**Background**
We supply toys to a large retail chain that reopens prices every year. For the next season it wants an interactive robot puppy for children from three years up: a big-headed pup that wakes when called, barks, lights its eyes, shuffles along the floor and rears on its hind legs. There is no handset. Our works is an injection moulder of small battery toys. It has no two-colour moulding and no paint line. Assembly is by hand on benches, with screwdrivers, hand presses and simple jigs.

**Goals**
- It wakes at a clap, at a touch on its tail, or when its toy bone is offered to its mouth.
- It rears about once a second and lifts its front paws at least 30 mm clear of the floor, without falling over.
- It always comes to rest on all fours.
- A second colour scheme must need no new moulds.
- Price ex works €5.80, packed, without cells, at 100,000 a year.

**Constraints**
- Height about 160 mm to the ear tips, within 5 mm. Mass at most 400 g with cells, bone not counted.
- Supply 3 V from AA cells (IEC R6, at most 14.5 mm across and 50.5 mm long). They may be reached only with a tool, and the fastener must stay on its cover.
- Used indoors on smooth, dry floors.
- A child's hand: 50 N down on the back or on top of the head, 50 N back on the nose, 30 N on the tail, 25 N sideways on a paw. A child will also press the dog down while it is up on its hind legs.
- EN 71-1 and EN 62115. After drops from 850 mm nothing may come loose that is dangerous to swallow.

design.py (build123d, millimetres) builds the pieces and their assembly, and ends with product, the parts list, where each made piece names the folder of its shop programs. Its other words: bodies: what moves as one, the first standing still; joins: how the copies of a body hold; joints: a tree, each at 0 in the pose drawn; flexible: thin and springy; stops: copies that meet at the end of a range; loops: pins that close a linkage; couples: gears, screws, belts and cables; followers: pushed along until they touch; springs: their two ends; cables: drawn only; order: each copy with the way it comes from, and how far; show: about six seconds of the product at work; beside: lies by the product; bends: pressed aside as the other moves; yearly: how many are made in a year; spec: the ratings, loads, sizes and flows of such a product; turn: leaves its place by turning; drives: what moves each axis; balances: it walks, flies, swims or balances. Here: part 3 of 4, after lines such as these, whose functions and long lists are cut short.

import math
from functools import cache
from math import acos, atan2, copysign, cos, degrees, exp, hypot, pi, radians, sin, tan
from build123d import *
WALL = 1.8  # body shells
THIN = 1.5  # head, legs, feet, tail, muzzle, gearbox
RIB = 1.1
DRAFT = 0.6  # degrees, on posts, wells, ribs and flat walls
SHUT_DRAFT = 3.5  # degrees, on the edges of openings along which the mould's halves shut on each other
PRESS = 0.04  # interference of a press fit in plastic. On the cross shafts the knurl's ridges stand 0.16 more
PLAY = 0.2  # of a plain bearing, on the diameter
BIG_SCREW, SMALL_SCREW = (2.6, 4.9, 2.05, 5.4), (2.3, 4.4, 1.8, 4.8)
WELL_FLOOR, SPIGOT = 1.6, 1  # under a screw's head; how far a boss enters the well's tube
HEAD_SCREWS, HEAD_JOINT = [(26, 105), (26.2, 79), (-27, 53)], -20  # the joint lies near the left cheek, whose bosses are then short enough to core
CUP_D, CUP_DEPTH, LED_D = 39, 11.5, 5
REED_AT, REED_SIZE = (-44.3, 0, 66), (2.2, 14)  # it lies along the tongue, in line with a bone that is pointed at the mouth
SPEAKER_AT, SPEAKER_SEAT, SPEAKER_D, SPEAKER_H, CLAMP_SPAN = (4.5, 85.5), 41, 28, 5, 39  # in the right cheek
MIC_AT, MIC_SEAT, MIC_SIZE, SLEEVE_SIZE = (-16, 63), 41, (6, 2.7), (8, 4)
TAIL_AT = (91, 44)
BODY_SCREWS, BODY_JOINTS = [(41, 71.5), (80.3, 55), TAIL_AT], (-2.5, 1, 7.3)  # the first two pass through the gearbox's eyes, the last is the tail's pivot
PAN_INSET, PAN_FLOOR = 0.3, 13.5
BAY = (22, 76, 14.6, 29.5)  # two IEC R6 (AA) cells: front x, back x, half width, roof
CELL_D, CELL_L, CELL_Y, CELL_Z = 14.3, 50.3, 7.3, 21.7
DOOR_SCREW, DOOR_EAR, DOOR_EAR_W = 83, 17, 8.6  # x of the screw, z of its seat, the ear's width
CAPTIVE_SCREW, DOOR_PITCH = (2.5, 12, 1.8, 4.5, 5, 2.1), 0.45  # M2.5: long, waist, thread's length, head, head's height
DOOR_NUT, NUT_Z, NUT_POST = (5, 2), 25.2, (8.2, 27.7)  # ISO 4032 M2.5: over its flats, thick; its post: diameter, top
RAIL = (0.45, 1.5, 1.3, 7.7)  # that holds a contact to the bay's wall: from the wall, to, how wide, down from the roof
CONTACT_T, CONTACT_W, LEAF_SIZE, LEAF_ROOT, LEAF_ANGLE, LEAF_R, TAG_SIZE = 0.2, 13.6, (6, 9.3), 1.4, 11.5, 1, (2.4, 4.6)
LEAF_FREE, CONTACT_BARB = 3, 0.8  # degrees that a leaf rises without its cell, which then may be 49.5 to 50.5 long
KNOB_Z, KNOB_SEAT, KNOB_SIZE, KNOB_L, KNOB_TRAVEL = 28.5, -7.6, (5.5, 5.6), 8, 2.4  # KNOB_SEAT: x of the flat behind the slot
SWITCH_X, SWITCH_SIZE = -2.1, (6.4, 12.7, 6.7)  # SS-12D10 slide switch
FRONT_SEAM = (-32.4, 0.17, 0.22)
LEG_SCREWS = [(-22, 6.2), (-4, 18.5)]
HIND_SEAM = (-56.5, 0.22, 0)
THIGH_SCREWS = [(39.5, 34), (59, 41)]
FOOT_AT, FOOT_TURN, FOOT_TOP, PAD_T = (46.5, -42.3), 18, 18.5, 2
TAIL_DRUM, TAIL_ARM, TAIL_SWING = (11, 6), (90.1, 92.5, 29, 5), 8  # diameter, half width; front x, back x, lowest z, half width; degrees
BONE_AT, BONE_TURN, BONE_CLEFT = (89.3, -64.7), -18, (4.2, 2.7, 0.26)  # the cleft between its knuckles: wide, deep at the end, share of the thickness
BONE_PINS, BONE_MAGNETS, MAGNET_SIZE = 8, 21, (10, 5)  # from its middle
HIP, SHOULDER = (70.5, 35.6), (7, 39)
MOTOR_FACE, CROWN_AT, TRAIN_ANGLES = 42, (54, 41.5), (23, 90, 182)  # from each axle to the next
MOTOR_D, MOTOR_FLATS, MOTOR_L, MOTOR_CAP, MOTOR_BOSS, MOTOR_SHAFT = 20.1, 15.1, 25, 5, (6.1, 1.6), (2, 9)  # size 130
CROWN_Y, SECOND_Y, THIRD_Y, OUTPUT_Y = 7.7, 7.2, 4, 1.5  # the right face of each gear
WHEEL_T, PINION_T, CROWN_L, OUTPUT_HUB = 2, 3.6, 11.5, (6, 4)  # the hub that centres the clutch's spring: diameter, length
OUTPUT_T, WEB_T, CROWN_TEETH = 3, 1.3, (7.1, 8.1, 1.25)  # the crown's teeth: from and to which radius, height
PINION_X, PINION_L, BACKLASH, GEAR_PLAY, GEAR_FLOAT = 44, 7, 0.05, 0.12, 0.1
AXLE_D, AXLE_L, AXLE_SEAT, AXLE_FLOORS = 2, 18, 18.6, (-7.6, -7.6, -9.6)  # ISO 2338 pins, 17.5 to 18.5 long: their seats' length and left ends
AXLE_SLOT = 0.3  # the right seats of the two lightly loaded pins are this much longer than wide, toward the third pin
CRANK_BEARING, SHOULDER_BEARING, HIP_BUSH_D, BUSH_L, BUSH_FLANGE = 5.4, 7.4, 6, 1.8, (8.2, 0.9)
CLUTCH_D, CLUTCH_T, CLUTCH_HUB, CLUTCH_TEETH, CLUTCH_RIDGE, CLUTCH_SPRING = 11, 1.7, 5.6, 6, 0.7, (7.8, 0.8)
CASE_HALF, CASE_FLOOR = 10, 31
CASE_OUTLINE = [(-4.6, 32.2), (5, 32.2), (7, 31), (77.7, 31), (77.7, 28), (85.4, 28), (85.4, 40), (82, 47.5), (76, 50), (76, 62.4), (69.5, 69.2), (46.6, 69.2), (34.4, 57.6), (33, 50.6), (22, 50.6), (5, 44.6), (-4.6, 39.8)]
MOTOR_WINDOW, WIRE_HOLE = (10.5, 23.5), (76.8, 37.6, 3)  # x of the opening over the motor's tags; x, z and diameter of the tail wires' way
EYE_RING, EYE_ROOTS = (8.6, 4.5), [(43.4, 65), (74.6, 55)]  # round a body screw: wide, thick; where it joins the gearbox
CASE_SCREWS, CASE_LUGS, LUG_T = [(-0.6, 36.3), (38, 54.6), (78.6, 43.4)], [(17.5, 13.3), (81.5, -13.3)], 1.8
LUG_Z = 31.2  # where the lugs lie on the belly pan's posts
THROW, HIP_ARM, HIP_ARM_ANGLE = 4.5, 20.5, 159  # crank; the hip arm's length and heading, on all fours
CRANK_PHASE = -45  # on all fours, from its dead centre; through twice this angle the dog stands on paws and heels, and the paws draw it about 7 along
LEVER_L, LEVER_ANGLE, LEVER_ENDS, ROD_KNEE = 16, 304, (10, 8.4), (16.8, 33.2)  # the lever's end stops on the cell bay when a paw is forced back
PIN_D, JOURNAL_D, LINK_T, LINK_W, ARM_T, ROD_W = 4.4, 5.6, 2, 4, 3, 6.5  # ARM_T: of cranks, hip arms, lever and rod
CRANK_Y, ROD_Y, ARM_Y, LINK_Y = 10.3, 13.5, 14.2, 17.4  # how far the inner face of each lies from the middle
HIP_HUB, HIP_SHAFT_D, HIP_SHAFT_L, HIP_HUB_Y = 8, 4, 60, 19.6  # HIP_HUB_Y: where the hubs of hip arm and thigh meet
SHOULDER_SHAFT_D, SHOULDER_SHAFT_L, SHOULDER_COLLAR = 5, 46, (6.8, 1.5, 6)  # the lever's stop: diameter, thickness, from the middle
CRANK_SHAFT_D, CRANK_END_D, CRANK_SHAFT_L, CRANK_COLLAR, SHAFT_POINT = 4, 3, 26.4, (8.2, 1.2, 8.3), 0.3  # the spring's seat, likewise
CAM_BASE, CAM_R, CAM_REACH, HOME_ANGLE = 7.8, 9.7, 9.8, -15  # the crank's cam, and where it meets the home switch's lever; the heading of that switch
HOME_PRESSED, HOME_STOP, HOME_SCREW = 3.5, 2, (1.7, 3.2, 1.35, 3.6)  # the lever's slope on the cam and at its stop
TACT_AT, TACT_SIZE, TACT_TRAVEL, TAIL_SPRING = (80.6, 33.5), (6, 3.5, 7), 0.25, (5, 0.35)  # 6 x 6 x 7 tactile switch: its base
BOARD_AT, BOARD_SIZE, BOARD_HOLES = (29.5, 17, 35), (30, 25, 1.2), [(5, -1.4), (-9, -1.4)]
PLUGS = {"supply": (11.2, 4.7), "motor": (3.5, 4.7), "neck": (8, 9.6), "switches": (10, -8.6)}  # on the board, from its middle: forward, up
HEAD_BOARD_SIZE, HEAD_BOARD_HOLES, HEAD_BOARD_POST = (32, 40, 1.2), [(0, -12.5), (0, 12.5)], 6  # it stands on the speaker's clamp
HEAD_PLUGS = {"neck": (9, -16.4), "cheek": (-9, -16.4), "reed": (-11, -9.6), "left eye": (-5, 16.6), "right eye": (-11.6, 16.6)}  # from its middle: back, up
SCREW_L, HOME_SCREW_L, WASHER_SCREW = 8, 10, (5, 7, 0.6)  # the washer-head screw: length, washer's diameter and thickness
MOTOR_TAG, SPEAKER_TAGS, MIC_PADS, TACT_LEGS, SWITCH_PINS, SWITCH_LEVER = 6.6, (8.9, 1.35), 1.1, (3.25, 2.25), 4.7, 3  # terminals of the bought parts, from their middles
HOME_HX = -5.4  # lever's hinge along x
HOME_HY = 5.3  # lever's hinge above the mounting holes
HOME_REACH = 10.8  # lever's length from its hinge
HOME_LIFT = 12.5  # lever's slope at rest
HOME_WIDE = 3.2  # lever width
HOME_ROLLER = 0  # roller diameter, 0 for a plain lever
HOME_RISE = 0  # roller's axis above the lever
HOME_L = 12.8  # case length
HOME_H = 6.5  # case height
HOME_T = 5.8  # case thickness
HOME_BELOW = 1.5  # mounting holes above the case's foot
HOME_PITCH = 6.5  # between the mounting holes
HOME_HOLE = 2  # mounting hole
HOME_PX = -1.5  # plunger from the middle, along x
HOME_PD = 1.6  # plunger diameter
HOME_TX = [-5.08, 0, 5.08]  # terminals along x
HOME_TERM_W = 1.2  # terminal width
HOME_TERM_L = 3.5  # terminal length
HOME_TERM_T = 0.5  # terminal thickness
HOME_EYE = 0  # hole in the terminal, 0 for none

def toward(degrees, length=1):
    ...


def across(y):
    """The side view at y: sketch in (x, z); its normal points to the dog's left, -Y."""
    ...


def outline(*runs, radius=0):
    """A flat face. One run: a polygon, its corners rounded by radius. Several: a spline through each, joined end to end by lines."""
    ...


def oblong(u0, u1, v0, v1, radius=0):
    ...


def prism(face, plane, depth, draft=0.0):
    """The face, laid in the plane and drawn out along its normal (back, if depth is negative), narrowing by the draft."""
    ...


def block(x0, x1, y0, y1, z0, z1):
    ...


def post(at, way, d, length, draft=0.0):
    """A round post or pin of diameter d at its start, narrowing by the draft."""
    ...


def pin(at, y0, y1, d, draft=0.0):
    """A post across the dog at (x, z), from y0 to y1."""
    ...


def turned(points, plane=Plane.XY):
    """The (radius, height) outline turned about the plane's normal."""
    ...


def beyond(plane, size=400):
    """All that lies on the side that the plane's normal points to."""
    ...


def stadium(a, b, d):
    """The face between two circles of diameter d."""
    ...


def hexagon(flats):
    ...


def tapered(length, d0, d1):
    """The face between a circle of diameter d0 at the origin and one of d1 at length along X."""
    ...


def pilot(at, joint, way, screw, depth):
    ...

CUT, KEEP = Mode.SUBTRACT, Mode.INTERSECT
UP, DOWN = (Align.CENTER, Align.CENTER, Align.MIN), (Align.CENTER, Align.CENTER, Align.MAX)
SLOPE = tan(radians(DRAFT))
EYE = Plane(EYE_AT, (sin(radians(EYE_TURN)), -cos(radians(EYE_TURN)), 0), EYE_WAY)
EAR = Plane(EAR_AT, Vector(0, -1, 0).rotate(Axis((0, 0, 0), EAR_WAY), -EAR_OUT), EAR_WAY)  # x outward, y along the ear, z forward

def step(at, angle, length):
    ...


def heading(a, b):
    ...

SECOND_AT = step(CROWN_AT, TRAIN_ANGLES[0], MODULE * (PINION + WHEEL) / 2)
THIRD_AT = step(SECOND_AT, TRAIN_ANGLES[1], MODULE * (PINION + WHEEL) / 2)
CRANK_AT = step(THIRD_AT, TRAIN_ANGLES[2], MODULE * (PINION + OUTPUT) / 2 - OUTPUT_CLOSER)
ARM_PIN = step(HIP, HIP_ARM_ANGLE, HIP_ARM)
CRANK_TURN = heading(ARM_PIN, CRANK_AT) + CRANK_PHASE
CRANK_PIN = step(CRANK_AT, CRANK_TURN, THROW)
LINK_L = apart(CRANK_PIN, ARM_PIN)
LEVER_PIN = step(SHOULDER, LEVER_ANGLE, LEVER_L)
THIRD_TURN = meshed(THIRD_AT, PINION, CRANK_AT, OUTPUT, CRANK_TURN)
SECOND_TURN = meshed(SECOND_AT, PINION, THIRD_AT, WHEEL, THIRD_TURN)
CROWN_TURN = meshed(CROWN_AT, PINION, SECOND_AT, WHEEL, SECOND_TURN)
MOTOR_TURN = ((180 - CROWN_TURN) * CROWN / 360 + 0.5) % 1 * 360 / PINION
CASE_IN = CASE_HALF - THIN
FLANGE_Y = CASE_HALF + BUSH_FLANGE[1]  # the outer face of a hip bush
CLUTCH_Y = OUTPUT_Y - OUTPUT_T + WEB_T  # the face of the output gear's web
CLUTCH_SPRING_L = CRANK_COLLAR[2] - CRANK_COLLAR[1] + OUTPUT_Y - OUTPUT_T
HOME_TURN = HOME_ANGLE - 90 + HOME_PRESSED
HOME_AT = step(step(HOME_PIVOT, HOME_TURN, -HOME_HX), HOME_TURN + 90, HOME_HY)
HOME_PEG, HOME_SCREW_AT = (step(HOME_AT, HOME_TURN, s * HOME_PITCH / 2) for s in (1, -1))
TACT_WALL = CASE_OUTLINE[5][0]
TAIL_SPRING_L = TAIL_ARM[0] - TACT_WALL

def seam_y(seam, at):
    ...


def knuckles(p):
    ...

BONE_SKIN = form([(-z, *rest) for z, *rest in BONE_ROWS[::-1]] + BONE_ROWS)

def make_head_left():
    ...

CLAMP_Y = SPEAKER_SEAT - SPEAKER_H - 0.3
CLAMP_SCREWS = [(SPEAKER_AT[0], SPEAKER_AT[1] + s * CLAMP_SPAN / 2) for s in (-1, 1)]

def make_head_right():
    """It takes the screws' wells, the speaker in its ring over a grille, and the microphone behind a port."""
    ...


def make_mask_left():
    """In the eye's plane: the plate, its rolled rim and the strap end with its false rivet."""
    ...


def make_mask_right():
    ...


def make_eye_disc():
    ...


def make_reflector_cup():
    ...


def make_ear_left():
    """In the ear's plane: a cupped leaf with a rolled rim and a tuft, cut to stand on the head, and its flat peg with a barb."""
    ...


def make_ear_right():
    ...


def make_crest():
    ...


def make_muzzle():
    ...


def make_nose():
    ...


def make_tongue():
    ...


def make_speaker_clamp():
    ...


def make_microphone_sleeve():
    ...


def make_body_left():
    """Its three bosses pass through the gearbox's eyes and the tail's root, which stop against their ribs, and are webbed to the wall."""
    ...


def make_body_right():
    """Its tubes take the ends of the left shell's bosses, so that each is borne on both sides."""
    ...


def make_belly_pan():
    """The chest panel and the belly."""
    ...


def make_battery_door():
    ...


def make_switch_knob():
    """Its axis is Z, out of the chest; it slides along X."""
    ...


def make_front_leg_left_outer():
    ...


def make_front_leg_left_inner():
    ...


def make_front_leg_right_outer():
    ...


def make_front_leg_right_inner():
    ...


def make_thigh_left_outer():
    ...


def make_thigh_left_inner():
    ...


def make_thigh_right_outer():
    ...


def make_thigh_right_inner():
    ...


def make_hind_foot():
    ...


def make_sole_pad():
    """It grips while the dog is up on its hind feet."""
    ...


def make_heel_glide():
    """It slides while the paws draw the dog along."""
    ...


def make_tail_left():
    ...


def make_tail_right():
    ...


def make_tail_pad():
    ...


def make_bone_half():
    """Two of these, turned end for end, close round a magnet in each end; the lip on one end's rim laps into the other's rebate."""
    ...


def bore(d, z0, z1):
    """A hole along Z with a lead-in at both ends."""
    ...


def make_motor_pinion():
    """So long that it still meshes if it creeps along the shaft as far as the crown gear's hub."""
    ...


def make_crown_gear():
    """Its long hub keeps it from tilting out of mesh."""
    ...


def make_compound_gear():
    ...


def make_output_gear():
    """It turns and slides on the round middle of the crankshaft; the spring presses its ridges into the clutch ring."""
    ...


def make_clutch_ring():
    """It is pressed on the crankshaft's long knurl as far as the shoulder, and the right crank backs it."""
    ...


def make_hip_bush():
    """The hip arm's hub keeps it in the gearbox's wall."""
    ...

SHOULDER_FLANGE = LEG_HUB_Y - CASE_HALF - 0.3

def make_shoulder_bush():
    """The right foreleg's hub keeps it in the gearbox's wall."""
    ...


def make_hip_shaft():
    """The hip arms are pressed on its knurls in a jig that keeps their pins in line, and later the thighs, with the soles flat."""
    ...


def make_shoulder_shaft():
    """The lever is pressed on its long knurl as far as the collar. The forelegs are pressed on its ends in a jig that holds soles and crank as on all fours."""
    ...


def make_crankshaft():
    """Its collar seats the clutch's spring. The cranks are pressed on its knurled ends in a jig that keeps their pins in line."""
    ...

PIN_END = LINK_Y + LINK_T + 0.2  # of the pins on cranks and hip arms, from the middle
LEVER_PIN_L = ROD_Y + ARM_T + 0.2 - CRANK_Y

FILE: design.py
def make_crank():
    """Its own journal turns in the gearbox's wall. Its web is a cam, which on the right holds the home switch shut while the paws are down."""
    journal, length = CRANK_Y - CRANK_COLLAR[2], PIN_END - CRANK_Y
    lobe = [CRANK_TURN - HOME_ANGLE - 3, CRANK_TURN - HOME_ANGLE - CRANK_PHASE, CRANK_TURN - HOME_ANGLE - 2 * CRANK_PHASE - 9]
    ramp = degrees(acos(CAM_BASE / CAM_R))
    with BuildPart() as crank:
        with BuildSketch():
            with BuildLine():
                top = ThreePointArc(*[toward(turn, CAM_R) for turn in lobe])
                base = ThreePointArc(*[toward(turn, CAM_BASE) for turn in (lobe[2] + ramp, lobe[1] + 180, lobe[0] - ramp)])
                Line(top @ 1, base @ 0)
                Line(base @ 1, top @ 0)
            make_face()
        extrude(amount=ARM_T)
        with Locations((THROW, 0)):
            Cylinder(JOURNAL_D / 2, LINK_Y - CRANK_Y - 0.1, align=UP)
            Cylinder(PIN_D / 2, length, align=UP)
        chamfer(crank.edges().group_by(Axis.Z)[-1], 0.2)
        Cylinder(CRANK_BEARING / 2, journal, align=DOWN)
        add(bore(CRANK_END_D - PRESS, -journal, ARM_T), mode=CUT)
        add(post((THROW, 0, length), (0, 0, -1), SMALL_SCREW[2], length - 1.2), mode=CUT)
    return crank.part


def make_hip_arm():
    """It ties the hip shaft to the link inside the body, so that the linkage is whole before the shells go on."""
    inner, outer = FLANGE_Y + PLAY - ARM_Y, HIP_HUB_Y - ARM_Y
    with BuildPart() as arm:
        with BuildSketch():
            add(tapered(HIP_ARM, HIP_HUB, PIN_D + 2.2))
        extrude(amount=ARM_T)
        add([post((0, 0, 0), (0, 0, end), HIP_HUB - 0.4, abs(end), DRAFT) for end in (inner, outer)])
        with Locations((HIP_ARM, 0)):
            Cylinder(PIN_D / 2, PIN_END - ARM_Y, align=UP)
        chamfer(arm.edges().filter_by(lambda edge: edge.geom_type == GeomType.CIRCLE and abs(edge.radius - PIN_D / 2) < 0.01).sort_by(Axis.Z)[-1], 0.2)
        add([bore(HIP_SHAFT_D - PRESS, inner, outer), post((HIP_ARM, 0, 0), (0, 0, 1), SMALL_SCREW[2], PIN_END - ARM_Y)], mode=CUT)
    return arm.part


def make_hip_link():
    with BuildPart() as link:
        with BuildSketch():
            add(oblong(0, LINK_L, -LINK_W / 2, LINK_W / 2))
            with Locations((0, 0), (LINK_L, 0)):
                Circle(PIN_D / 2 + 1.5)
        extrude(amount=LINK_T)
        with Locations((0, 0), (LINK_L, 0)):
            add(bore(PIN_D + PLAY, 0, LINK_T), mode=CUT)
    return link.part


def make_shoulder_rod():
    """Its knee passes between the cell bay and the foreleg's hub."""
    knee, end = (Vector(*p) - Vector(*CRANK_PIN) for p in (ROD_KNEE, LEVER_PIN))
    long_eye = LINK_Y - ROD_Y - 0.2
    with BuildPart() as rod:
        with BuildSketch():
            add([stadium((0, 0), (knee.X, knee.Y), ROD_W), stadium((knee.X, knee.Y), (end.X, end.Y), ROD_W)])
            with Locations(end):
                Circle(PIN_D / 2 + 1.7)
        extrude(amount=ARM_T)
        add(post((0, 0, 0), (0, 0, 1), JOURNAL_D + 3.2, long_eye, DRAFT))
        add([bore(JOURNAL_D + PLAY, 0, long_eye), Pos(end) * bore(PIN_D + PLAY, 0, ARM_T)], mode=CUT)
    return rod.part


def make_shoulder_lever():
    """Its own journal turns in the gearbox's left wall."""
    journal = CRANK_Y - SHOULDER_COLLAR[2]
    with BuildPart() as lever:
        with BuildSketch():
            add(tapered(LEVER_L, *LEVER_ENDS))
        extrude(amount=ARM_T)
        Cylinder(SHOULDER_BEARING / 2, journal, align=DOWN)
        with Locations((LEVER_L, 0)):
            Cylinder(PIN_D / 2, LEVER_PIN_L, align=UP)
        chamfer(lever.edges().group_by(Axis.Z)[-1], 0.2)
        add([bore(SHOULDER_SHAFT_D - PRESS, -journal, ARM_T), post((LEVER_L, 0, 0), (0, 0, 1), SMALL_SCREW[2], LEVER_PIN_L)], mode=CUT)
    return lever.part


def coil_spring(size, length):
    with BuildPart() as spring:
        Cylinder(size[0] / 2, length, align=UP)
        Cylinder(size[0] / 2 - size[1], length, align=UP, mode=CUT)
    return spring.part


def make_clutch_spring():
    return coil_spring(CLUTCH_SPRING, CLUTCH_SPRING_L)


def make_tail_spring():
    return coil_spring(TAIL_SPRING, TAIL_SPRING_L)


GEAR_STACK = [(CROWN_AT, CROWN_Y, CROWN_L), (SECOND_AT, SECOND_Y, WHEEL_T + PINION_T), (THIRD_AT, THIRD_Y, WHEEL_T + PINION_T)]
CASE_EYES = [(at, root, y - SPIGOT) for at, root, y in zip(BODY_SCREWS, EYE_ROOTS, BODY_JOINTS)]
BOARD_SCREWS = [(BOARD_AT[0] - u, BOARD_AT[2] + v) for u, v in BOARD_HOLES]


@cache
def case_form(depth):
    """The left half of the gearbox, depth under its outside."""
    def rim(y):
        inset = depth - y * SLOPE
        ways = [(Vector(*b) - Vector(*a)).normalized() for a, b in zip(CASE_OUTLINE[-1:] + CASE_OUTLINE, CASE_OUTLINE + CASE_OUTLINE[:1])]
        corners = [Vector(*p) + Vector(-a.Y - b.Y, a.X + b.X) * (inset / (1 + a.dot(b))) for p, a, b in zip(CASE_OUTLINE, ways, ways[1:])]
        return [across(y).from_local_coords(p) for p in corners]
    near, far = rim(0), rim(depth - CASE_HALF)
    sides = [Face(Wire.make_polygon([near[k - 1], near[k], far[k], far[k - 1]])) for k in range(len(near))]
    case = Solid(Shell([*sides, Face(Wire.make_polygon(near)), Face(Wire.make_polygon(far))])).fix()
    case = case.fillet(1, [edge for edge in case.edges() if edge.bounding_box().size.Y > 1])
    return case.fillet(THIN / 2, case.faces().sort_by(Axis.Y)[0].edges())


def motor_room(grow):
    """Round the left side of the motor's can and its end cap, where they reach into the gearbox's wall."""
    back, cap, front = MOTOR_FACE - MOTOR_L - grow, MOTOR_FACE - MOTOR_L + MOTOR_CAP - grow, MOTOR_FACE + grow
    r = MOTOR_D / 2 + grow
    room = turned([(0, back), (r - 0.5, back), (r - 0.5, cap), (r, cap), (r, front), (0, front)], Plane((0, 0, CROWN_AT[1]), (0, 1, 0), (1, 0, 0)))
    return room & beyond(across(-CASE_IN + 0.4 - grow / 2))


def tag_window():
    return prism(oblong(*MOTOR_WINDOW, CROWN_AT[1] + 0.5, 60), across(1), CASE_IN + 0.7, SHUT_DRAFT)


def button_hole():
    return post((TACT_AT[0] + TACT_SIZE[1], 0, TACT_AT[1]), (1, 0, 0), 3.9, 3)


def axle_seat(at, face, floor, side):
    """A gear pin's blind seat, with its lead-in. The left half grips all three pins. In the right half the third pin locates, and the others enter slots that point at it, so that the halves may shrink unlike."""
    lead_in = AXLE_D + 0.5
    if side > 0 or at == THIRD_AT:
        return [pin(at, floor, face, AXLE_D - 0.03) if side > 0 else pin(at, floor, face, AXLE_D + 0.02, -DRAFT), post((at[0], face, at[1]), (0, -1, 0), lead_in, 0.3, 45)]
    ends = [step(at, heading(at, THIRD_AT), s * AXLE_SLOT / 2) for s in (-1, 1)]
    return [prism(stadium(*ends, AXLE_D + 0.02), across(floor), floor - face, -DRAFT), prism(stadium(*ends, lead_in), across(face), 0.3, 45)]


def case_half(side):
    """What both gearbox halves have, built on the left; side = -1 is mirrored afterwards."""
    z, (x, tact_z), (wide, deep, _) = CROWN_AT[1], TACT_AT, TACT_SIZE
    rib = lambda x0, x1, z0, z1: prism(oblong(x0, x1, z0, z1), across(0), CASE_IN + 0.5, -DRAFT)
    lug_x, lug_y = CASE_LUGS[side > 0]
    with BuildPart() as case:
        add(case_form(0))
        add(motor_room(RIB + 0.1))
        add(case_form(THIN), mode=CUT)
        add([rib(MOTOR_FACE + 0.15, MOTOR_FACE + 1.2, CASE_FLOOR + 1, z + 4.5), rib(27, 28.2, CASE_FLOOR + 1, z - MOTOR_FLATS / 2 - 0.15)])  # the motor's seat
        add(post((MOTOR_FACE - 1, 0, z), (1, 0, 0), MOTOR_BOSS[0] + 0.1, 3), mode=CUT)
        add([rib(x - 1.9, x - 0.15, tact_z - 2, tact_z + 2), rib(x + deep - 1.7, TACT_WALL - 1, tact_z - 4.6, tact_z + 4.3)])  # the tail switch's pocket
        add([block(x + 1, x + deep + 0.25, 1, -wide / 2 - 0.05, tact_z - wide / 2 - 0.05, tact_z + wide / 2 + 0.05), button_hole()], mode=CUT)
        add(prism(oblong(TACT_WALL - 1.2, TAIL_ARM[0] - (TAIL_AT[1] - TAIL_ARM[2]) * sin(radians(TAIL_SWING)), TAIL_ARM[2] - 0.5, TAIL_ARM[2] + 0.8), across(0), TAIL_ARM[3], DRAFT))  # the tail's stop
        add([motor_room(0.1), tag_window()], mode=CUT)
        for (at, y, length), left in zip(GEAR_STACK, AXLE_FLOORS):
            face, floor = (y - length - GEAR_FLOAT, left) if side > 0 else (-y - GEAR_FLOAT / 2, -left - AXLE_SEAT)
            add(pin(at, face, -CASE_IN - 0.1, 2 * AXLE_D - 0.1, -DRAFT))
            if floor < 1 - CASE_HALF:
                add(pin(at, 0.1 - CASE_HALF, floor - 1, 2 * AXLE_D + 0.2, DRAFT))
            add(axle_seat(at, face, floor, side), mode=CUT)
        add([pin(at, -CASE_IN + 1, -12, d) for at, d in ((HIP, HIP_BUSH_D + 0.1), (SHOULDER, SHOULDER_BEARING + PLAY), (CRANK_AT, CRANK_BEARING + PLAY))], mode=CUT)
        add(prism(oblong(lug_x - 3, lug_x + 3, LUG_Z - 0.03, LUG_Z + LUG_T + 0.03), across(-CASE_IN - 0.5), abs(lug_y) + 2.2 - CASE_IN, DRAFT))
        add(prism(stadium((lug_x, -abs(lug_y)), (lug_x, -20), BIG_SCREW[0] + 0.2), Plane.XY.offset(LUG_Z - 0.1), LUG_T + 0.2), mode=CUT)
    return case.part


def make_gearbox_left():
    with BuildPart() as case:
        add(case_half(1))
        for at in CASE_SCREWS:
            add(pin(at, CASE_IN, -CASE_IN - 0.1, SMALL_SCREW[3] - 0.4, -DRAFT))
            add(pilot(at, CASE_IN, 1, SMALL_SCREW, 2 * CASE_IN - 1), mode=CUT)
        add([pin(at, y - length, floor + 3.5, AXLE_D + 0.3, 1) for (at, y, length), floor in zip(GEAR_STACK[1:], AXLE_FLOORS[1:])], mode=CUT)  # the pins are gripped at their ends
        for at, root, y in CASE_EYES:  # for the body's bosses
            add(prism(stadium(at, root, EYE_RING[0]), across(y), EYE_RING[1], DRAFT) - case_form(THIN / 2))
            add(pin(at, y, y - EYE_RING[1], BIG_SCREW[3] + 0.3, DRAFT), mode=CUT)
        for at, edge in zip(CASE_SCREWS, ((-3.7, 33.1), (34.9, 55), (81.9, 45))):  # webs tie the bosses to the wall
            add(prism(stadium(at, edge, 3.8), across(0), CASE_IN + 0.1, -DRAFT) & case_form(THIN / 2) - pin(at, 1, -CASE_HALF, SMALL_SCREW[2] + 1))
    return case.part


def make_gearbox_right():
    with BuildPart() as case:
        add(case_half(-1))
        add([pin(HOME_PEG, 0.1 - CASE_HALF, -CASE_HALF - 3, HOME_HOLE - 0.1, 1), pin(HOME_SCREW_AT, -5, -CASE_IN - 0.1, HOME_SCREW[3], -DRAFT)])  # for the home switch
        add(pilot(HOME_SCREW_AT, -CASE_HALF, -1, HOME_SCREW, CASE_HALF - 4), mode=CUT)
        for at in BOARD_SCREWS:
            add(pin(at, -BOARD_AT[1], 1 - CASE_HALF, SMALL_SCREW[3] - 0.3, -DRAFT))
            add(pilot(at, -BOARD_AT[1], -1, SMALL_SCREW, 7.5), mode=CUT)
        add([pin(at, -CASE_IN + 0.5, -12, SMALL_SCREW[0] + 0.2) for at in CASE_SCREWS] + [pin(WIRE_HOLE[:2], -CASE_IN + 0.5, -12, WIRE_HOLE[2])], mode=CUT)
        add([pin(at, -CASE_IN + 1, -CASE_IN, SMALL_SCREW[3] - 0.1, DRAFT) for at in CASE_SCREWS], mode=CUT)  # where the left half's bosses land
        mirror(about=Plane.XZ, mode=Mode.REPLACE)
    return case.part


# ---------------------------------------------------------------- cell contacts and boards

CONTACT_H = BAY[3] - PAN_FLOOR - 0.4
LEAF_SLOT = 0.6


def contact_outline(middles, tag):
    """The blank, from its lower edge: a plate behind each cell, and a solder tag on the side that tag names, or else a notch for the middle rail."""
    half, (wide, high) = max(middles) + CONTACT_W / 2, TAG_SIZE
    top = [(half, CONTACT_H), (0.8, CONTACT_H), (0.8, CONTACT_H - RAIL[3]), (-0.8, CONTACT_H - RAIL[3]), (-0.8, CONTACT_H), (-half, CONTACT_H)]
    if tag:
        top = [(half, CONTACT_H + high), (half - wide, CONTACT_H + high), (half - wide, CONTACT_H), (-half, CONTACT_H)]
    barb = [(half, 9.5), (half + CONTACT_BARB, 9.5), (half + CONTACT_BARB, 9.9), (half, 11.5)]  # bites into the bay's wall
    back = [] if tag else [(-u, v) for u, v in barb[::-1]]
    return [((tag or 1) * u, v) for u, v in [(-half, 0), (half, 0), *barb, *top, *back]]


def leaf_slot(middle):
    """The cut round three sides of a leaf."""
    half, tip = LEAF_SIZE[0] / 2, LEAF_ROOT + LEAF_SIZE[1]
    right = [(half, tip), (half, LEAF_ROOT - 0.3), (half + LEAF_SLOT, LEAF_ROOT - 0.3), (half + LEAF_SLOT, tip + LEAF_SLOT)]
    return [(middle + u, v) for u, v in right] + [(middle - u, v) for u, v in right[::-1]]


def cell_contact(middles, tag):
    """A plate with a sprung leaf for each cell; the leaves rise toward +Z."""
    bend = radians(LEAF_ANGLE) * (LEAF_R + 0.5 * CONTACT_T)
    with BuildPart() as contact:
        with BuildSketch():
            add(outline(contact_outline(middles, tag)))
            for middle in middles:
                add([outline(leaf_slot(middle)), oblong(middle - LEAF_SIZE[0] / 2, middle + LEAF_SIZE[0] / 2, LEAF_ROOT, LEAF_ROOT + LEAF_SIZE[1])], mode=CUT)
        extrude(amount=CONTACT_T)
        for middle in middles:
            with BuildSketch(Plane.YZ.offset(middle)):
                with BuildLine():
                    root = CenterArc((LEAF_ROOT, LEAF_R + CONTACT_T), LEAF_R + CONTACT_T / 2, -90, LEAF_ANGLE)
                    PolarLine(root @ 1, LEAF_SIZE[1] - bend, LEAF_ANGLE)
                trace(line_width=CONTACT_T)
            extrude(amount=LEAF_SIZE[0] / 2, both=True)
    return contact.part


def make_plus_contact():
    return cell_contact([0], 1)


def make_minus_contact():
    return cell_contact([0], -1)


def make_bridge_contact():
    return cell_contact([-CELL_Y, CELL_Y], 0)


def bare_board(size, holes):
    with BuildPart() as board:
        with BuildSketch():
            RectangleRounded(*size[:2], 1)
            with Locations(*holes):
                Circle(SMALL_SCREW[0] / 2 + 0.1, mode=CUT)
        extrude(amount=size[2])
    return board.part


def make_main_board():
    return bare_board(BOARD_SIZE, BOARD_HOLES)


def make_head_board():
    return bare_board(HEAD_BOARD_SIZE, HEAD_BOARD_HOLES)


# ---------------------------------------------------------------- bought parts

def tapping_screw(d, head, length, washer=None):
    """A pan head with a cross recess; its bearing face is z = 0."""
    high = 0.83 * d
    brim = [(washer[0] / 2, 0), (washer[0] / 2, washer[1]), (head / 2, washer[1])] if washer else [(head / 2, 0)]
    with BuildPart() as screw:
        with BuildSketch(Plane.XZ):
            Polygon((0, -length), (0.25, -length), (d / 2, 0.8 * d - length), (d / 2, 0), *brim, (head / 2, 0.58 * high), (head / 3, high), (0, high), align=None)
        revolve(axis=Axis.Z)
        with BuildSketch(Plane.XY.offset(high)):
            Rectangle(d, 0.6)
            Rectangle(0.6, d)
        extrude(amount=-0.6 * high, mode=CUT)
    return screw.part


def make_big_screw():
    return tapping_screw(*BIG_SCREW[:2], SCREW_L)


def make_small_screw():
    return tapping_screw(*SMALL_SCREW[:2], SCREW_L)


def make_washer_screw():
    return tapping_screw(*SMALL_SCREW[:2], WASHER_SCREW[0], WASHER_SCREW[1:])


def chamfered_rod(d, length, edge):
    with BuildPart() as rod:
        Cylinder(d / 2, length, align=UP)
        chamfer(rod.edges().filter_by(GeomType.CIRCLE), edge)
    return rod.part


def make_gear_pin():
    return chamfered_rod(AXLE_D, AXLE_L, 0.2)


def make_home_screw():
    return tapping_screw(*HOME_SCREW[:2], HOME_SCREW_L)


def make_door_screw():
    """Its waist hangs in the door's ear, and its thread keeps it there."""
    d, length, waist, thread, head, high = CAPTIVE_SCREW
    with BuildPart() as screw:
        with BuildSketch(Plane.XZ):
            Polygon((0, -length), (d / 2 - 0.3, -length), (d / 2, 0.3 - length), (d / 2, thread - length), (waist / 2, thread - length + 0.2), (waist / 2, 0), (head / 2, 0), (head / 2, 0.45 * high), (0.3 * head, high), (0, high), align=None)
        revolve(axis=Axis.Z)
        with BuildSketch(Plane.XY.offset(high)):
            Rectangle(d, 0.6)
            Rectangle(0.6, d)
        extrude(amount=-0.6 * high, mode=CUT)
    return screw.part


def make_door_nut():
    flats, thick = DOOR_NUT
    with BuildPart() as nut:
        extrude(hexagon(flats), thick, (0, 0, 1))
        add(turned([(CAPTIVE_SCREW[0] / 2, 0), (flats / 2, 0), (flats / 2 + 0.5, 0.4), (flats / 2 + 0.5, thick - 0.4), (flats / 2, thick), (CAPTIVE_SCREW[0] / 2, thick)]), mode=KEEP)
    return nut.part


def make_home_case():
    top = HOME_H - HOME_BELOW
    with BuildPart() as case:
        with Locations((0, top - HOME_H / 2, HOME_T / 2)):
            Box(HOME_L, HOME_H, HOME_T)
        chamfer(case.edges().filter_by(Axis.Z), 0.4)
        with Locations((-HOME_PITCH / 2, 0, HOME_T / 2), (HOME_PITCH / 2, 0, HOME_T / 2)):
            Cylinder(HOME_HOLE / 2, HOME_T, mode=Mode.SUBTRACT)
        with Locations((HOME_PX, top - 1.4, HOME_T / 2)):
            Box(HOME_PD + 0.9, 2.8, HOME_PD + 0.1, mode=Mode.SUBTRACT)  # the plunger's guide
        with Locations((HOME_HX, HOME_HY, HOME_T / 2)):
            Cylinder(0.65, HOME_WIDE + 0.2, mode=Mode.SUBTRACT)  # groove for the lever's hinge
        with BuildSketch(Plane.XY.offset(HOME_T - 1.2)):
            with Locations((0, top - HOME_H / 2)):
                Rectangle(HOME_L, HOME_H)
                Rectangle(HOME_L - 0.4, HOME_H - 0.4, mode=Mode.SUBTRACT)
        extrude(amount=0.15, mode=Mode.SUBTRACT)  # joint of case and cover
    return case.part


def make_home_lever():
    under = (HOME_PX - HOME_HX) * math.tan(math.radians(HOME_LIFT)) + HOME_HY  # the lever's height over the plunger
    foot = HOME_H - HOME_BELOW - 1
    with BuildPart() as lever:
        with Locations(Location((HOME_HX, HOME_HY, HOME_T / 2), (0, 0, HOME_LIFT))):
            Cylinder(0.6, HOME_WIDE)  # rolled end, the hinge
            with Locations((HOME_REACH / 2, 0, 0)):
                Box(HOME_REACH, 0.3, HOME_WIDE)
            if HOME_ROLLER:
                with Locations((HOME_REACH, HOME_RISE / 2 + 0.3, HOME_WIDE / 2 - 0.15), (HOME_REACH, HOME_RISE / 2 + 0.3, 0.15 - HOME_WIDE / 2)):
                    Box(2, HOME_RISE + 0.9, 0.3)  # ears
                with Locations((HOME_REACH, HOME_RISE, 0)):
                    Cylinder(HOME_ROLLER / 2, HOME_WIDE - 0.6)
                    Cylinder(0.6, HOME_WIDE + 0.4)
        with Locations(Location((HOME_PX, (under - 0.1 + foot) / 2, HOME_T / 2), (90, 0, 0))):
            Cylinder(HOME_PD / 2, under - 0.1 - foot)  # the plunger, which follows the lever
    return lever.part


def make_home_terminals():
    with BuildPart() as tabs:
        with Locations(*[(x, -HOME_BELOW - HOME_TERM_L / 2, HOME_T / 2) for x in HOME_TX]):
            Box(HOME_TERM_T, HOME_TERM_L, HOME_TERM_W)
        if HOME_EYE:
            with Locations(*[Location((x, -HOME_BELOW - HOME_TERM_L + 2.2, HOME_T / 2), (0, 90, 0)) for x in HOME_TX]):
                Cylinder(HOME_EYE / 2, 2, mode=Mode.SUBTRACT)
    return tabs.part


def make_magnet():
    return chamfered_rod(*MAGNET_SIZE, 0.15)


def make_cell():
    with BuildPart() as cell:
        add(chamfered_rod(CELL_D, CELL_L - 1.2, 0.45))
        Cylinder(2.55, CELL_L, align=UP)
    return cell.part


def make_led():
    with BuildPart() as led:
        Cylinder(2.9, 1, align=UP)
        Cylinder(LED_D / 2, 8.6, align=UP)
        fillet(led.edges().group_by(Axis.Z)[-1], LED_D / 2 - 0.1)
        with Locations((-1.27, 0), (1.27, 0)):
            Box(0.5, 0.5, 4, align=DOWN)
    return led.part


def make_reed_switch():
    with BuildPart() as reed:
        Cylinder(REED_SIZE[0] / 2, REED_SIZE[1])
        fillet(reed.edges().filter_by(GeomType.CIRCLE), 0.7)
        Cylinder(0.25, REED_SIZE[1] + 6)
    return reed.part


def make_motor():
    with BuildPart() as motor:
        for less, top, length in ((0, 0, MOTOR_L - MOTOR_CAP), (1, MOTOR_CAP - MOTOR_L, MOTOR_CAP)):  # the can, its end cap
            with BuildSketch(Plane.XY.offset(top)):
                Circle((MOTOR_D - less) / 2)
                Rectangle(MOTOR_D + 1, MOTOR_FLATS - less, mode=KEEP)
            extrude(amount=-length)
        fillet(motor.faces().sort_by(Axis.Z)[-1].edges(), 0.9)
        Cylinder(MOTOR_BOSS[0] / 2, MOTOR_BOSS[1], align=UP)
        Cylinder(MOTOR_SHAFT[0] / 2 + 0.02, 5.2, mode=CUT)
        with Locations((0, 0, -MOTOR_L)):
            Cylinder(MOTOR_BOSS[0] / 2, 1.5, align=DOWN)
            with Locations((-MOTOR_TAG, 0), (MOTOR_TAG, 0)):
                Box(0.4, 2, 3, align=DOWN)
    return motor.part


def make_motor_shaft():
    with BuildPart() as shaft:
        with Locations((0, 0, MOTOR_SHAFT[1])):
            Cylinder(MOTOR_SHAFT[0] / 2, MOTOR_SHAFT[1] + 2.5, align=DOWN)
        chamfer(shaft.edges().group_by(Axis.Z)[-1], 0.2)
    return shaft.part


def make_speaker_basket():
    """With its gasket, magnet and terminal strip."""
    r, mouth_r = SPEAKER_D / 2, SPEAKER_D / 2 - 2
    with BuildPart() as basket:
        with BuildSketch(Plane.XZ):
            Polygon((0, -2.6), (11, -2.6), (11.2, -0.6), (mouth_r, -0.6), (mouth_r, 0), (r, 0), (r, -1.1), (11.7, -1.1), (11.4, -3.1), (6.75, -3.1), (6.75, -SPEAKER_H), (0, -SPEAKER_H), align=None)
        revolve(axis=Axis.Z)
        fillet(basket.edges().group_by(Axis.Z)[0], 0.5)
        with PolarLocations(SPEAKER_TAGS[0], 6):
            Cylinder(1.1, 8, mode=CUT)
        with Locations((0, -SPEAKER_TAGS[0], -3.1)):
            Box(5.1, 3.6, 0.6, align=DOWN)
            with Locations((-SPEAKER_TAGS[1], 0), (SPEAKER_TAGS[1], 0)):
                Cylinder(1.1, 0.8, align=DOWN)
    return basket.part


def make_speaker_cone():
    rim = SPEAKER_D / 2 - 2.02
    with BuildPart() as cone:
        with BuildSketch(Plane.XZ):
            with BuildLine():
                for z in (-0.6, -0.35):
                    Line((rim, z), (11.2, z))
                    ThreePointArc((11.2, z), (10.2, z + 0.2), (9.2, z))
                    Line((9.2, z), (4.9, z - 1.4))
                    ThreePointArc((4.9, z - 1.4), (2.4, z - 0.5), (0, z - 0.2))
                Line((rim, -0.6), (rim, -0.35))
                Line((0, -0.8), (0, -0.55))
            make_face()
        revolve(axis=Axis.Z)
    return cone.part


def make_microphone():
    with BuildPart() as capsule:
        Cylinder(MIC_SIZE[0] / 2, MIC_SIZE[1], align=UP)
        fillet(capsule.edges().filter_by(GeomType.CIRCLE), 0.2)
        Cylinder(2.2, MIC_SIZE[1] + 0.2, align=UP)  # the cloth over its port
        with Locations((-MIC_PADS, 0), (MIC_PADS, 0)):
            Cylinder(0.65, 0.2, align=DOWN)
    return capsule.part


def make_slide_switch():
    deep, wide, high = SWITCH_SIZE
    with BuildPart() as switch:
        Box(wide, high, deep, align=DOWN)
        Box(SWITCH_LEVER + KNOB_TRAVEL, SWITCH_LEVER + 0.2, 2, align=DOWN, mode=CUT)
        with Locations(*[(k * SWITCH_PINS, 0, -deep) for k in (-1, 0, 1)]):
            Box(0.6, 1.2, 4, align=DOWN)
    return switch.part


def make_slide_lever():
    with BuildPart() as lever:
        with Locations((0, 0, -1.95)):
            Box(SWITCH_LEVER, SWITCH_LEVER, 6.2, align=UP)
    return lever.part


def make_tail_switch():
    """Its four legs are clipped short for the wires."""
    wide, deep, _ = TACT_SIZE
    with BuildPart() as switch:
        Box(wide, wide, deep, align=UP)
        with Locations((0, 0, deep)):
            with GridLocations(4.6, 4.6, 2, 2):
                Cylinder(0.4, 0.2, align=UP)
            Cylinder(1.85, 2.1, mode=CUT)
        with Locations((0, 0, 1.3)):
            with GridLocations(2 * TACT_LEGS[0] - 0.1, 2 * TACT_LEGS[1], 2, 2):
                Box(0.45, 0.7, 2.5, align=DOWN)
    return switch.part


def make_tail_button():
    with BuildPart() as button:
        with Locations((0, 0, TACT_SIZE[2])):
            Cylinder(1.75, TACT_SIZE[2] - TACT_SIZE[1] + 1.05 - TACT_TRAVEL, align=DOWN)
        chamfer(button.edges().group_by(Axis.Z)[-1], 0.15)
    return button.part


# ---------------------------------------------------------------- assembly

def axle(at, y, way, turn=0):
    """The place at (x, z) whose Z points across the dog, to the right (way = 1) or left (-1)."""
    return Plane((at[0], y, at[1]), (cos(radians(turn)), 0, sin(radians(turn))), (0, way, 0)).location


def other_side(plane):
    return Plane((plane.origin.X, -plane.origin.Y, plane.origin.Z), (-plane.x_dir.X, plane.x_dir.Y, -plane.x_dir.Z), (plane.z_dir.X, -plane.z_dir.Y, plane.z_dir.Z))


SIDES = (-1, 1)  # left, right
EYES = (EYE, other_side(EYE))
FEET = [Pos(FOOT_AT[0], -s * FOOT_AT[1]) * Rot(0, 0, -s * FOOT_TURN) for s in SIDES]
LED_SEAT = -CUP_DEPTH - 1
MOTOR = Plane((MOTOR_FACE, 0, CROWN_AT[1]), (0, 1, 0), (1, 0, 0))
TACT = Plane((TACT_AT[0], 0, TACT_AT[1]), (0, 0, 1), (1, 0, 0))
SWITCH = Plane((SWITCH_X, 0, KNOB_Z), (0, -1, 0), (-1, 0, 0))
SPEAKER = Plane((SPEAKER_AT[0], SPEAKER_SEAT, SPEAKER_AT[1]), (0, 0, 1), (0, 1, 0))
MICROPHONE = Plane((MIC_AT[0], MIC_SEAT - 1 - MIC_SIZE[1], MIC_AT[1]), (1, 0, 0), (0, 1, 0))
BOARD = Plane(BOARD_AT, (-1, 0, 0), (0, 1, 0))
HEAD_BOARD = Plane((SPEAKER_AT[0], CLAMP_Y - WALL - HEAD_BOARD_POST, SPEAKER_AT[1]), (1, 0, 0), (0, -1, 0))
HOME = Plane(axle(HOME_AT, CASE_HALF, 1, HOME_TURN))
REED = Plane(REED_AT, (0, 1, 0), (-1, 0, 0))
TERMINALS = [Plane((BAY[1] - 0.1, s * CELL_Y, PAN_FLOOR + 0.2), (0, -1, 0), (-1, 0, 0)) for s in SIDES]
BRIDGE = Plane((BAY[0] + 0.1, 0, PAN_FLOOR + 0.2), (0, 1, 0), (1, 0, 0))
BONE = Pos(*BONE_AT, max(knuckles(BONE_SKIN(k / 200, 0)).Z for k in range(200))) * Rot(0, 0, BONE_TURN)
HERE = Location()

if __name__ == "__main__":
    big_screw, small_screw, washer_screw, gear_pin = make_big_screw(), make_small_screw(), make_washer_screw(), make_gear_pin()
    eye_disc, reflector_cup, led, hind_foot, sole_pad, bone_half, cell = make_eye_disc(), make_reflector_cup(), make_led(), make_hind_foot(), make_sole_pad(), make_bone_half(), make_cell()
    compound_gear, hip_bush, crank, hip_link, hip_arm, heel_glide, magnet = make_compound_gear(), make_hip_bush(), make_crank(), make_hip_link(), make_hip_arm(), make_heel_glide(), make_magnet()
    assembly = Compound(children=[
        HERE * make_head_left(),  # Head left-1
        HERE * make_head_right(),  # Head right-1
        EYES[0].location * make_mask_left(),  # Mask left-1
        EYES[1].location * make_mask_right(),  # Mask right-1
        *[eye.location * eye_disc for eye in EYES],  # Eye disc
        *[eye.location * reflector_cup for eye in EYES],  # Reflector cup
        *[eye.offset(LED_SEAT).location * led for eye in EYES],  # Eye LED

        EAR.location * make_ear_left(),  # Ear left-1
        other_side(EAR).location * make_ear_right(),  # Ear right-1
        HERE * make_crest(),  # Crest-1
        HERE * make_muzzle(),  # Muzzle-1
        HERE * make_nose(),  # Nose-1
        HERE * make_tongue(),  # Tongue-1
        REED.location * make_reed_switch(),  # Reed switch-1
        SPEAKER.location * make_speaker_basket(),  # Speaker-1
        SPEAKER.location * make_speaker_cone(),  # Speaker cone-1
        axle(SPEAKER_AT, CLAMP_Y - WALL, 1) * make_speaker_clamp(),  # Speaker clamp-1
        *[axle(at, CLAMP_Y - WALL, -1) * small_screw for at in CLAMP_SCREWS],  # Clamp screw
        HEAD_BOARD.location * make_head_board(),  # Head board-1
        *[HEAD_BOARD.location * Pos(*at, HEAD_BOARD_SIZE[2]) * small_screw for at in HEAD_BOARD_HOLES],  # Head board screw
        axle(MIC_AT, MIC_SEAT, -1) * make_microphone_sleeve(),  # Microphone sleeve-1
        MICROPHONE.location * make_microphone(),  # Microphone-1
        *[axle(at, HEAD_JOINT + WELL_FLOOR, 1) * big_screw for at in HEAD_SCREWS],  # Head screw
        HERE * make_body_left(),  # Body left-1
        HERE * make_body_right(),  # Body right-1
        *[axle(at, y + WELL_FLOOR, 1) * big_screw for at, y in zip(BODY_SCREWS, BODY_JOINTS)],  # Body screw
        HERE * make_belly_pan(),  # Belly pan-1
        HERE * make_battery_door(),  # Battery door-1
        Pos(DOOR_SCREW, 0, DOOR_EAR - THIN) * Rot(180, 0, 0) * make_door_screw(),  # Door screw-1
        Pos(DOOR_SCREW, 0, NUT_Z) * Rot(0, 0, 90) * make_door_nut(),  # Door nut-1
        *[Plane(((BAY[0] + BAY[1] + s * CELL_L) / 2, s * CELL_Y, CELL_Z), z_dir=(-s, 0, 0)).location * cell for s in SIDES],  # Cell
        TERMINALS[0].location * make_plus_contact(),  # Plus contact-1
        TERMINALS[1].location * make_minus_contact(),  # Minus contact-1
        BRIDGE.location * make_bridge_contact(),  # Bridge contact-1
        SWITCH.location * make_slide_switch(),  # Power switch-1
        SWITCH.location * Pos(-KNOB_TRAVEL / 2, 0) * make_slide_lever(),  # Power switch lever-1
        SWITCH.location * Pos(-KNOB_TRAVEL / 2, 0, SWITCH_X - KNOB_SEAT - 0.05) * make_switch_knob(),  # Switch knob-1
        HERE * make_gearbox_left(),  # Gearbox left-1
        HERE * make_gearbox_right(),  # Gearbox right-1
        *[axle(at, CASE_HALF, 1) * small_screw for at in CASE_SCREWS],  # Gearbox screw
        *[Pos(x, y, LUG_Z + LUG_T) * big_screw for x, y in CASE_LUGS],  # Lug screw
        MOTOR.location * make_motor(),  # Motor-1
        MOTOR.location * make_motor_shaft(),  # Motor shaft-1
        MOTOR.offset(PINION_X - MOTOR_FACE).location * Rot(0, 0, MOTOR_TURN) * make_motor_pinion(),  # Motor pinion-1
        *[axle(at, floor, 1) * gear_pin for (at, _, _), floor in zip(GEAR_STACK, AXLE_FLOORS)],  # Gear pin
        axle(CROWN_AT, CROWN_Y, -1, CROWN_TURN) * make_crown_gear(),  # Crown gear-1
        axle(SECOND_AT, SECOND_Y, -1, SECOND_TURN) * compound_gear,  # Compound gear-1
        axle(THIRD_AT, THIRD_Y, -1, THIRD_TURN) * compound_gear,  # Compound gear-2
        axle(CRANK_AT, OUTPUT_Y - OUTPUT_T - OUTPUT_HUB[1], 1, CRANK_TURN) * make_output_gear(),  # Output gear-1
        axle(CRANK_AT, CLUTCH_Y, 1, CRANK_TURN) * make_clutch_ring(),  # Clutch ring-1
        axle(CRANK_AT, OUTPUT_Y - OUTPUT_T, -1) * make_clutch_spring(),  # Clutch spring-1
        axle(CRANK_AT, 0, 1) * make_crankshaft(),  # Crankshaft-1
        *[axle(CRANK_AT, s * CRANK_Y, s, CRANK_TURN) * crank for s in SIDES],  # Crank
        HOME.location * make_home_case(),  # Home switch-1
        HOME.location * make_home_terminals(),  # Home switch terminals-1
        HOME.location * Pos(HOME_HX, HOME_HY) * Rot(0, 0, HOME_PRESSED - HOME_LIFT) * Pos(-HOME_HX, -HOME_HY) * make_home_lever(),  # Home switch lever-1
        axle(HOME_SCREW_AT, CASE_HALF + HOME_T, 1) * make_home_screw(),  # Home switch screw-1
        *[axle(HIP, s * ARM_Y, s, HIP_ARM_ANGLE) * hip_arm for s in SIDES],  # Hip arm
        *[axle(CRANK_PIN, s * LINK_Y, s, heading(CRANK_PIN, ARM_PIN)) * hip_link for s in SIDES],  # Hip link
        *[axle(CRANK_PIN, s * PIN_END, s) * washer_screw for s in SIDES],  # Crank screw
        *[axle(ARM_PIN, s * PIN_END, s) * washer_screw for s in SIDES],  # Hip arm screw
        axle(CRANK_PIN, -ROD_Y, -1) * make_shoulder_rod(),  # Shoulder rod-1
        axle(SHOULDER, -CRANK_Y, -1, LEVER_ANGLE) * make_shoulder_lever(),  # Shoulder lever-1
        axle(LEVER_PIN, -CRANK_Y - LEVER_PIN_L, -1) * washer_screw,  # Lever screw-1
        axle(SHOULDER, 0, 1) * make_shoulder_shaft(),  # Shoulder shaft-1
        axle(SHOULDER, CASE_HALF + SHOULDER_FLANGE, -1) * make_shoulder_bush(),  # Shoulder bush-1
        axle(HIP, 0, 1) * make_hip_shaft(),  # Hip shaft-1
        *[axle(HIP, s * FLANGE_Y, -s) * hip_bush for s in SIDES],  # Hip bush
        BOARD.location * make_main_board(),  # Main board-1
        *[axle(at, BOARD_AT[1] + BOARD_SIZE[2], 1) * small_screw for at in BOARD_SCREWS],  # Board screw
        TACT.location * make_tail_switch(),  # Tail switch-1
        TACT.location * make_tail_button(),  # Tail switch button-1
        TACT.offset(TACT_WALL - TACT_AT[0]).location * make_tail_spring(),  # Tail spring-1
        HERE * make_tail_left(),  # Tail left-1
        HERE * make_tail_right(),  # Tail right-1
        TACT.offset(TAIL_ARM[0] - PAD_T - TACT_AT[0]).location * make_tail_pad(),  # Tail pad-1
        HERE * make_front_leg_left_outer(),  # Left foreleg outer-1
        HERE * make_front_leg_left_inner(),  # Left foreleg inner-1
        HERE * make_front_leg_right_outer(),  # Right foreleg outer-1
        HERE * make_front_leg_right_inner(),  # Right foreleg inner-1
        *[axle(at, -s * (seam_y(FRONT_SEAM, at) + WELL_FLOOR), -s) * small_screw for s in SIDES for at in LEG_SCREWS],  # Foreleg screw
        HERE * make_thigh_left_outer(),  # Left thigh outer-1
        HERE * make_thigh_left_inner(),  # Left thigh inner-1
        HERE * make_thigh_right_outer(),  # Right thigh outer-1
        HERE * make_thigh_right_inner(),  # Right thigh inner-1
        *[axle(at, -s * (seam_y(HIND_SEAM, at) + WELL_FLOOR), -s) * small_screw for s in SIDES for at in THIGH_SCREWS],  # Thigh screw
        *[place * hind_foot for place in FEET],  # Hind foot
        *[place * sole_pad for place in FEET],  # Sole pad
        *[place * heel_glide for place in FEET],  # Heel glide
        *[BONE * Rot(turn, 0, 0) * bone_half for turn in (0, 180)],  # Bone half
        *[BONE * Pos(0, 0, s * BONE_MAGNETS - MAGNET_SIZE[1] / 2) * magnet for s in SIDES],  # Bone magnet
    ])


# ---------------------------------------------------------------- product

def xyz(at, y=0):
    return [at[0], y, at[1]]


def spot(plane, *local):
    return [round(v, 2) for v in plane.from_local_coords(local)]


def copies(name, count):
    return [f"{name}-{k + 1}" for k in range(count)]


def moulded(folder, finish, material="ABS"):
    return {"folder": folder, "material": material, "finish": finish}


def unit(name, material, finish, grams):
    return {"bought": name, "material": material, "finish": finish, "grams": grams}


def put(names, way=None, travel=60):
    return {"put": [names] if isinstance(names, str) else names, **({"from": list(way), "travel": travel} if way else {})}


def group(name, *steps):
    return {"group": name, "steps": list(steps)}


def wire(colour, d, *points):
    """A lead in the trunk and head, which move as one."""
    ways = [(Vector(*b) - Vector(*a)).normalized() for a, b in zip([points[0], *points], [*points[1:], points[-1]])]
    return {"d": d, "finish": f"{colour} plastic", "through": [["trunk", [round(v, 2) for v in p], [round(v, 2) for v in w]] for p, w in zip(points, ways)]}


def plug(name, way, pitch, high):
    """Where a lead leaves its plug on the main board, and a point over it."""
    u, v = PLUGS[name]
    return [spot(BOARD, u + way * pitch, v, BOARD_SIZE[2] + high + out) for out in (0, 1.2)]


def head_plug(name, way):
    """Likewise on the head board."""
    u, v = HEAD_PLUGS[name]
    return [spot(HEAD_BOARD, u + way, v, HEAD_BOARD_SIZE[2] + 4.3 + out) for out in (0, 2.5)]


def up_the_neck(k):
    """The k-th of the six leads between the boards: over the main board's edge, beside the gearbox, up the neck, and with slack to the head board."""
    row, side = k % 3 - 1, 0.4 if k < 3 else -0.4
    start, lifted = plug("neck", k - 2.5, 1, 4.3)
    return [start, lifted, (start[0] - 3, 27 - 0.25 * k, 45.8 + side), (12, 22.5 + 0.8 * row, 46.2 + side), (9 + 0.3 * row, 16.3 + 0.8 * row, 45 + side), (5 + row, 12.4 + side, 46.9 + 0.4 * row),
            (2 + row, 11 + side, 54 + 0.4 * row), (1 + k, -4, 63), (8 + k, 2, 69), *head_plug("neck", k - 2.5)[::-1]]


def under_the_shelf(k):
    """The way of the k-th of the four switch leads: behind the hip, under the shelf beside the bay, to their plug."""
    y, z = 0.8 * (k % 2), -0.8 * (k // 2)
    return [(79.6 + z, 18.2 + y, 31), (75, 19.2 + y, 25.4 + z), (62, 19 + y, 22.4 + z), (34, 19.8 + y, 21.6 + z), (26, 24.5 + y, 23.6 + z), *plug("switches", k - 2, 1, 4.3)[::-1]]


def to_terminal(plane, *local):
    """The last two points of a lead that is soldered to the back of a part."""
    return [spot(plane, *local[:2], local[2] - 3), spot(plane, *local)]


WHITE, BLUE, GREY, BLACK = "#f1f0f5 plastic", "#62d6ee plastic", "#7b808e plastic", "black plastic"
POM = "acetal (POM)"
LEFT, RIGHT, ABOVE, BELOW, AHEAD, BEHIND = (0, -1, 0), (0, 1, 0), (0, 0, 1), (0, 0, -1), (-1, 0, 0), (1, 0, 0)
HANDS = (("Left", "left", 0, LEFT, RIGHT), ("Right", "right", 1, RIGHT, LEFT))  # names, index, outward, inward
MOTOR_NAME, SPEAKER_NAME = "small brushed DC motor 130, 3 V, 12000 rpm", "small loudspeaker 28 x 5, 8 ohm, 0.5 W"
SLIDE_NAME, TACT_NAME = "slide switch SS-12D10, 2 A", "6 mm tact switch, 7 high, with clipped legs, 50 mA"
TAGS = [spot(plane, -s * (CONTACT_W - TAG_SIZE[0]) / 2, CONTACT_H + TAG_SIZE[1], CONTACT_T / 2) for plane, s in zip(TERMINALS, SIDES)]
LED_LEGS = [[to_terminal(eye, u, 0, LED_SEAT - 4) for u in (-1.27, 1.27)] for eye in EYES]
HOME_NAME = "subminiature microswitch with lever, 13 x 6, 3 A, PCB"
REARED, LANDED = 180 + CRANK_PHASE, 360 + 2 * CRANK_PHASE  # turns of the crank

product = {
    "name": "An interactive toy puppy",
    "yearly": 100000,
    "pieces": {
        "Head left": moulded("head_left", WHITE), "Head right": moulded("head_right", WHITE),
        "Mask left": moulded("mask_left", BLUE), "Mask right": moulded("mask_right", BLUE),
        "Eye disc": moulded("eye_disc", BLACK, "PC"),  # smoked, so that it is black until its lamp shines through
        "Reflector cup": moulded("reflector_cup", WHITE),
        "Ear left": moulded("ear_left", GREY, "TPE"), "Ear right": moulded("ear_right", GREY, "TPE"),
        "Crest": moulded("crest", BLUE), "Muzzle": moulded("muzzle", GREY), "Nose": moulded("nose", BLACK), "Tongue": moulded("tongue", "#b5141e plastic"),
        "Speaker clamp": moulded("speaker_clamp", WHITE), "Microphone sleeve": moulded("microphone_sleeve", "black rubber", "silicone"),
        "Body left": moulded("body_left", GREY), "Body right": moulded("body_right", GREY),
        "Belly pan": moulded("belly_pan", GREY), "Battery door": moulded("battery_door", GREY), "Switch knob": moulded("switch_knob", BLUE),
        **{f"{hand} foreleg {half}": moulded(f"front_leg_{side}_{half}", WHITE) for hand, side, *_ in HANDS for half in ("outer", "inner")},
        **{f"{hand} thigh {half}": moulded(f"thigh_{side}_{half}", WHITE) for hand, side, *_ in HANDS for half in ("outer", "inner")},
        "Hind foot": moulded("hind_foot", BLUE), "Heel glide": moulded("heel_glide", BLACK),
        **{f"{name} pad": {"folder": f"{name.lower()}_pad", "material": "rubber", "finish": "black rubber"} for name in ("Sole", "Tail")},
        "Tail left": moulded("tail_left", BLUE), "Tail right": moulded("tail_right", BLUE), "Bone half": moulded("bone_half", GREY),
        "Gearbox left": moulded("gearbox_left", BLACK), "Gearbox right": moulded("gearbox_right", BLACK),
        "Motor pinion": moulded("motor_pinion", WHITE, POM), "Crown gear": moulded("crown_gear", WHITE, "PA6"),
        "Compound gear": moulded("compound_gear", WHITE, POM), "Output gear": moulded("output_gear", WHITE, "PA6"), "Clutch ring": moulded("clutch_ring", WHITE, POM),
        "Hip bush": moulded("hip_bush", BLACK, POM), "Shoulder bush": moulded("shoulder_bush", BLACK, POM),
        "Crank": moulded("crank", BLACK, POM), "Hip arm": moulded("hip_arm", BLACK, POM), "Hip link": moulded("hip_link", BLACK, "PA6"),
        "Shoulder rod": moulded("shoulder_rod", BLACK, "PA6"), "Shoulder lever": moulded("shoulder_lever", BLACK, POM),
        **{name: {"folder": name.lower().replace(" ", "_"), "material": "cold-heading steel C10C", "finish": "blackened steel"} for name in ("Hip shaft", "Shoulder shaft", "Crankshaft")},
        **{name: {"folder": name.lower().replace(" ", "_"), "material": "stainless steel 304", "finish": "stainless steel"} for name in ("Clutch spring", "Tail spring")},
        **{name: {"folder": name.lower().replace(" ", "_"), "material": "spring steel", "finish": "nickel", "flexible": True} for name in ("Plus contact", "Minus contact", "Bridge contact")},
        **{f"{name} board": {"folder": f"{name.lower()}_board", "material": "FR4", "finish": "green"} for name in ("Main", "Head")},
        "Motor": unit(MOTOR_NAME, "steel", "zinc steel", 16.6), "Motor shaft": unit(MOTOR_NAME, "steel", "steel", 0.27),
        "Speaker": unit(SPEAKER_NAME, "zinc steel", "zinc steel", 5.3), "Speaker cone": {**unit(SPEAKER_NAME, "polyester film", "black", 0.16), "flexible": True},
        "Microphone": unit("6 mm electret microphone with solder pads, 3 V", "aluminium", "aluminium", 0.25),
        "Reed switch": unit("reed switch 2.2 x 14, normally open, 0.5 A", "glass", "clear", 0.12),
        "Power switch": unit(SLIDE_NAME, "steel", "zinc steel", 1.3), "Power switch lever": unit(SLIDE_NAME, "pom", BLACK, 0.08),
        "Tail switch": unit(TACT_NAME, "pa6", BLACK, 0.25), "Tail switch button": unit(TACT_NAME, "pom", "grey plastic", 0.07),
        "Home switch": unit(HOME_NAME, "pbt", BLACK, 0.45), "Home switch terminals": unit(HOME_NAME, "brass", "silver-plated", 0.066),
        "Home switch lever": unit(HOME_NAME, "stainless steel 301", "stainless steel", 0.1),
        "Eye LED": {"bought": "LED 5", "finish": "clear"},  # the two-lead kind that runs through its colours by itself
        "Cell": {"bought": "CELL AA", "grams": 23}, "Bone magnet": {"bought": "MAGNET 10x5"},
        "Gear pin": {"bought": "ISO2338 2x18"}, "Door nut": {"bought": "ISO4032 M2.5"}, "Home switch screw": {"bought": "TAPPING 1.7x10"},
        "Door screw": {**unit("captive pan-head screw M2.5 x 12, waisted", "steel", "zinc steel", 0.55),
                       "threads": [{"male": True, "d": CAPTIVE_SCREW[0], "pitch": DOOR_PITCH, "from": [0, 0, CAPTIVE_SCREW[3] - CAPTIVE_SCREW[1]], "to": [0, 0, -CAPTIVE_SCREW[1]]}]},
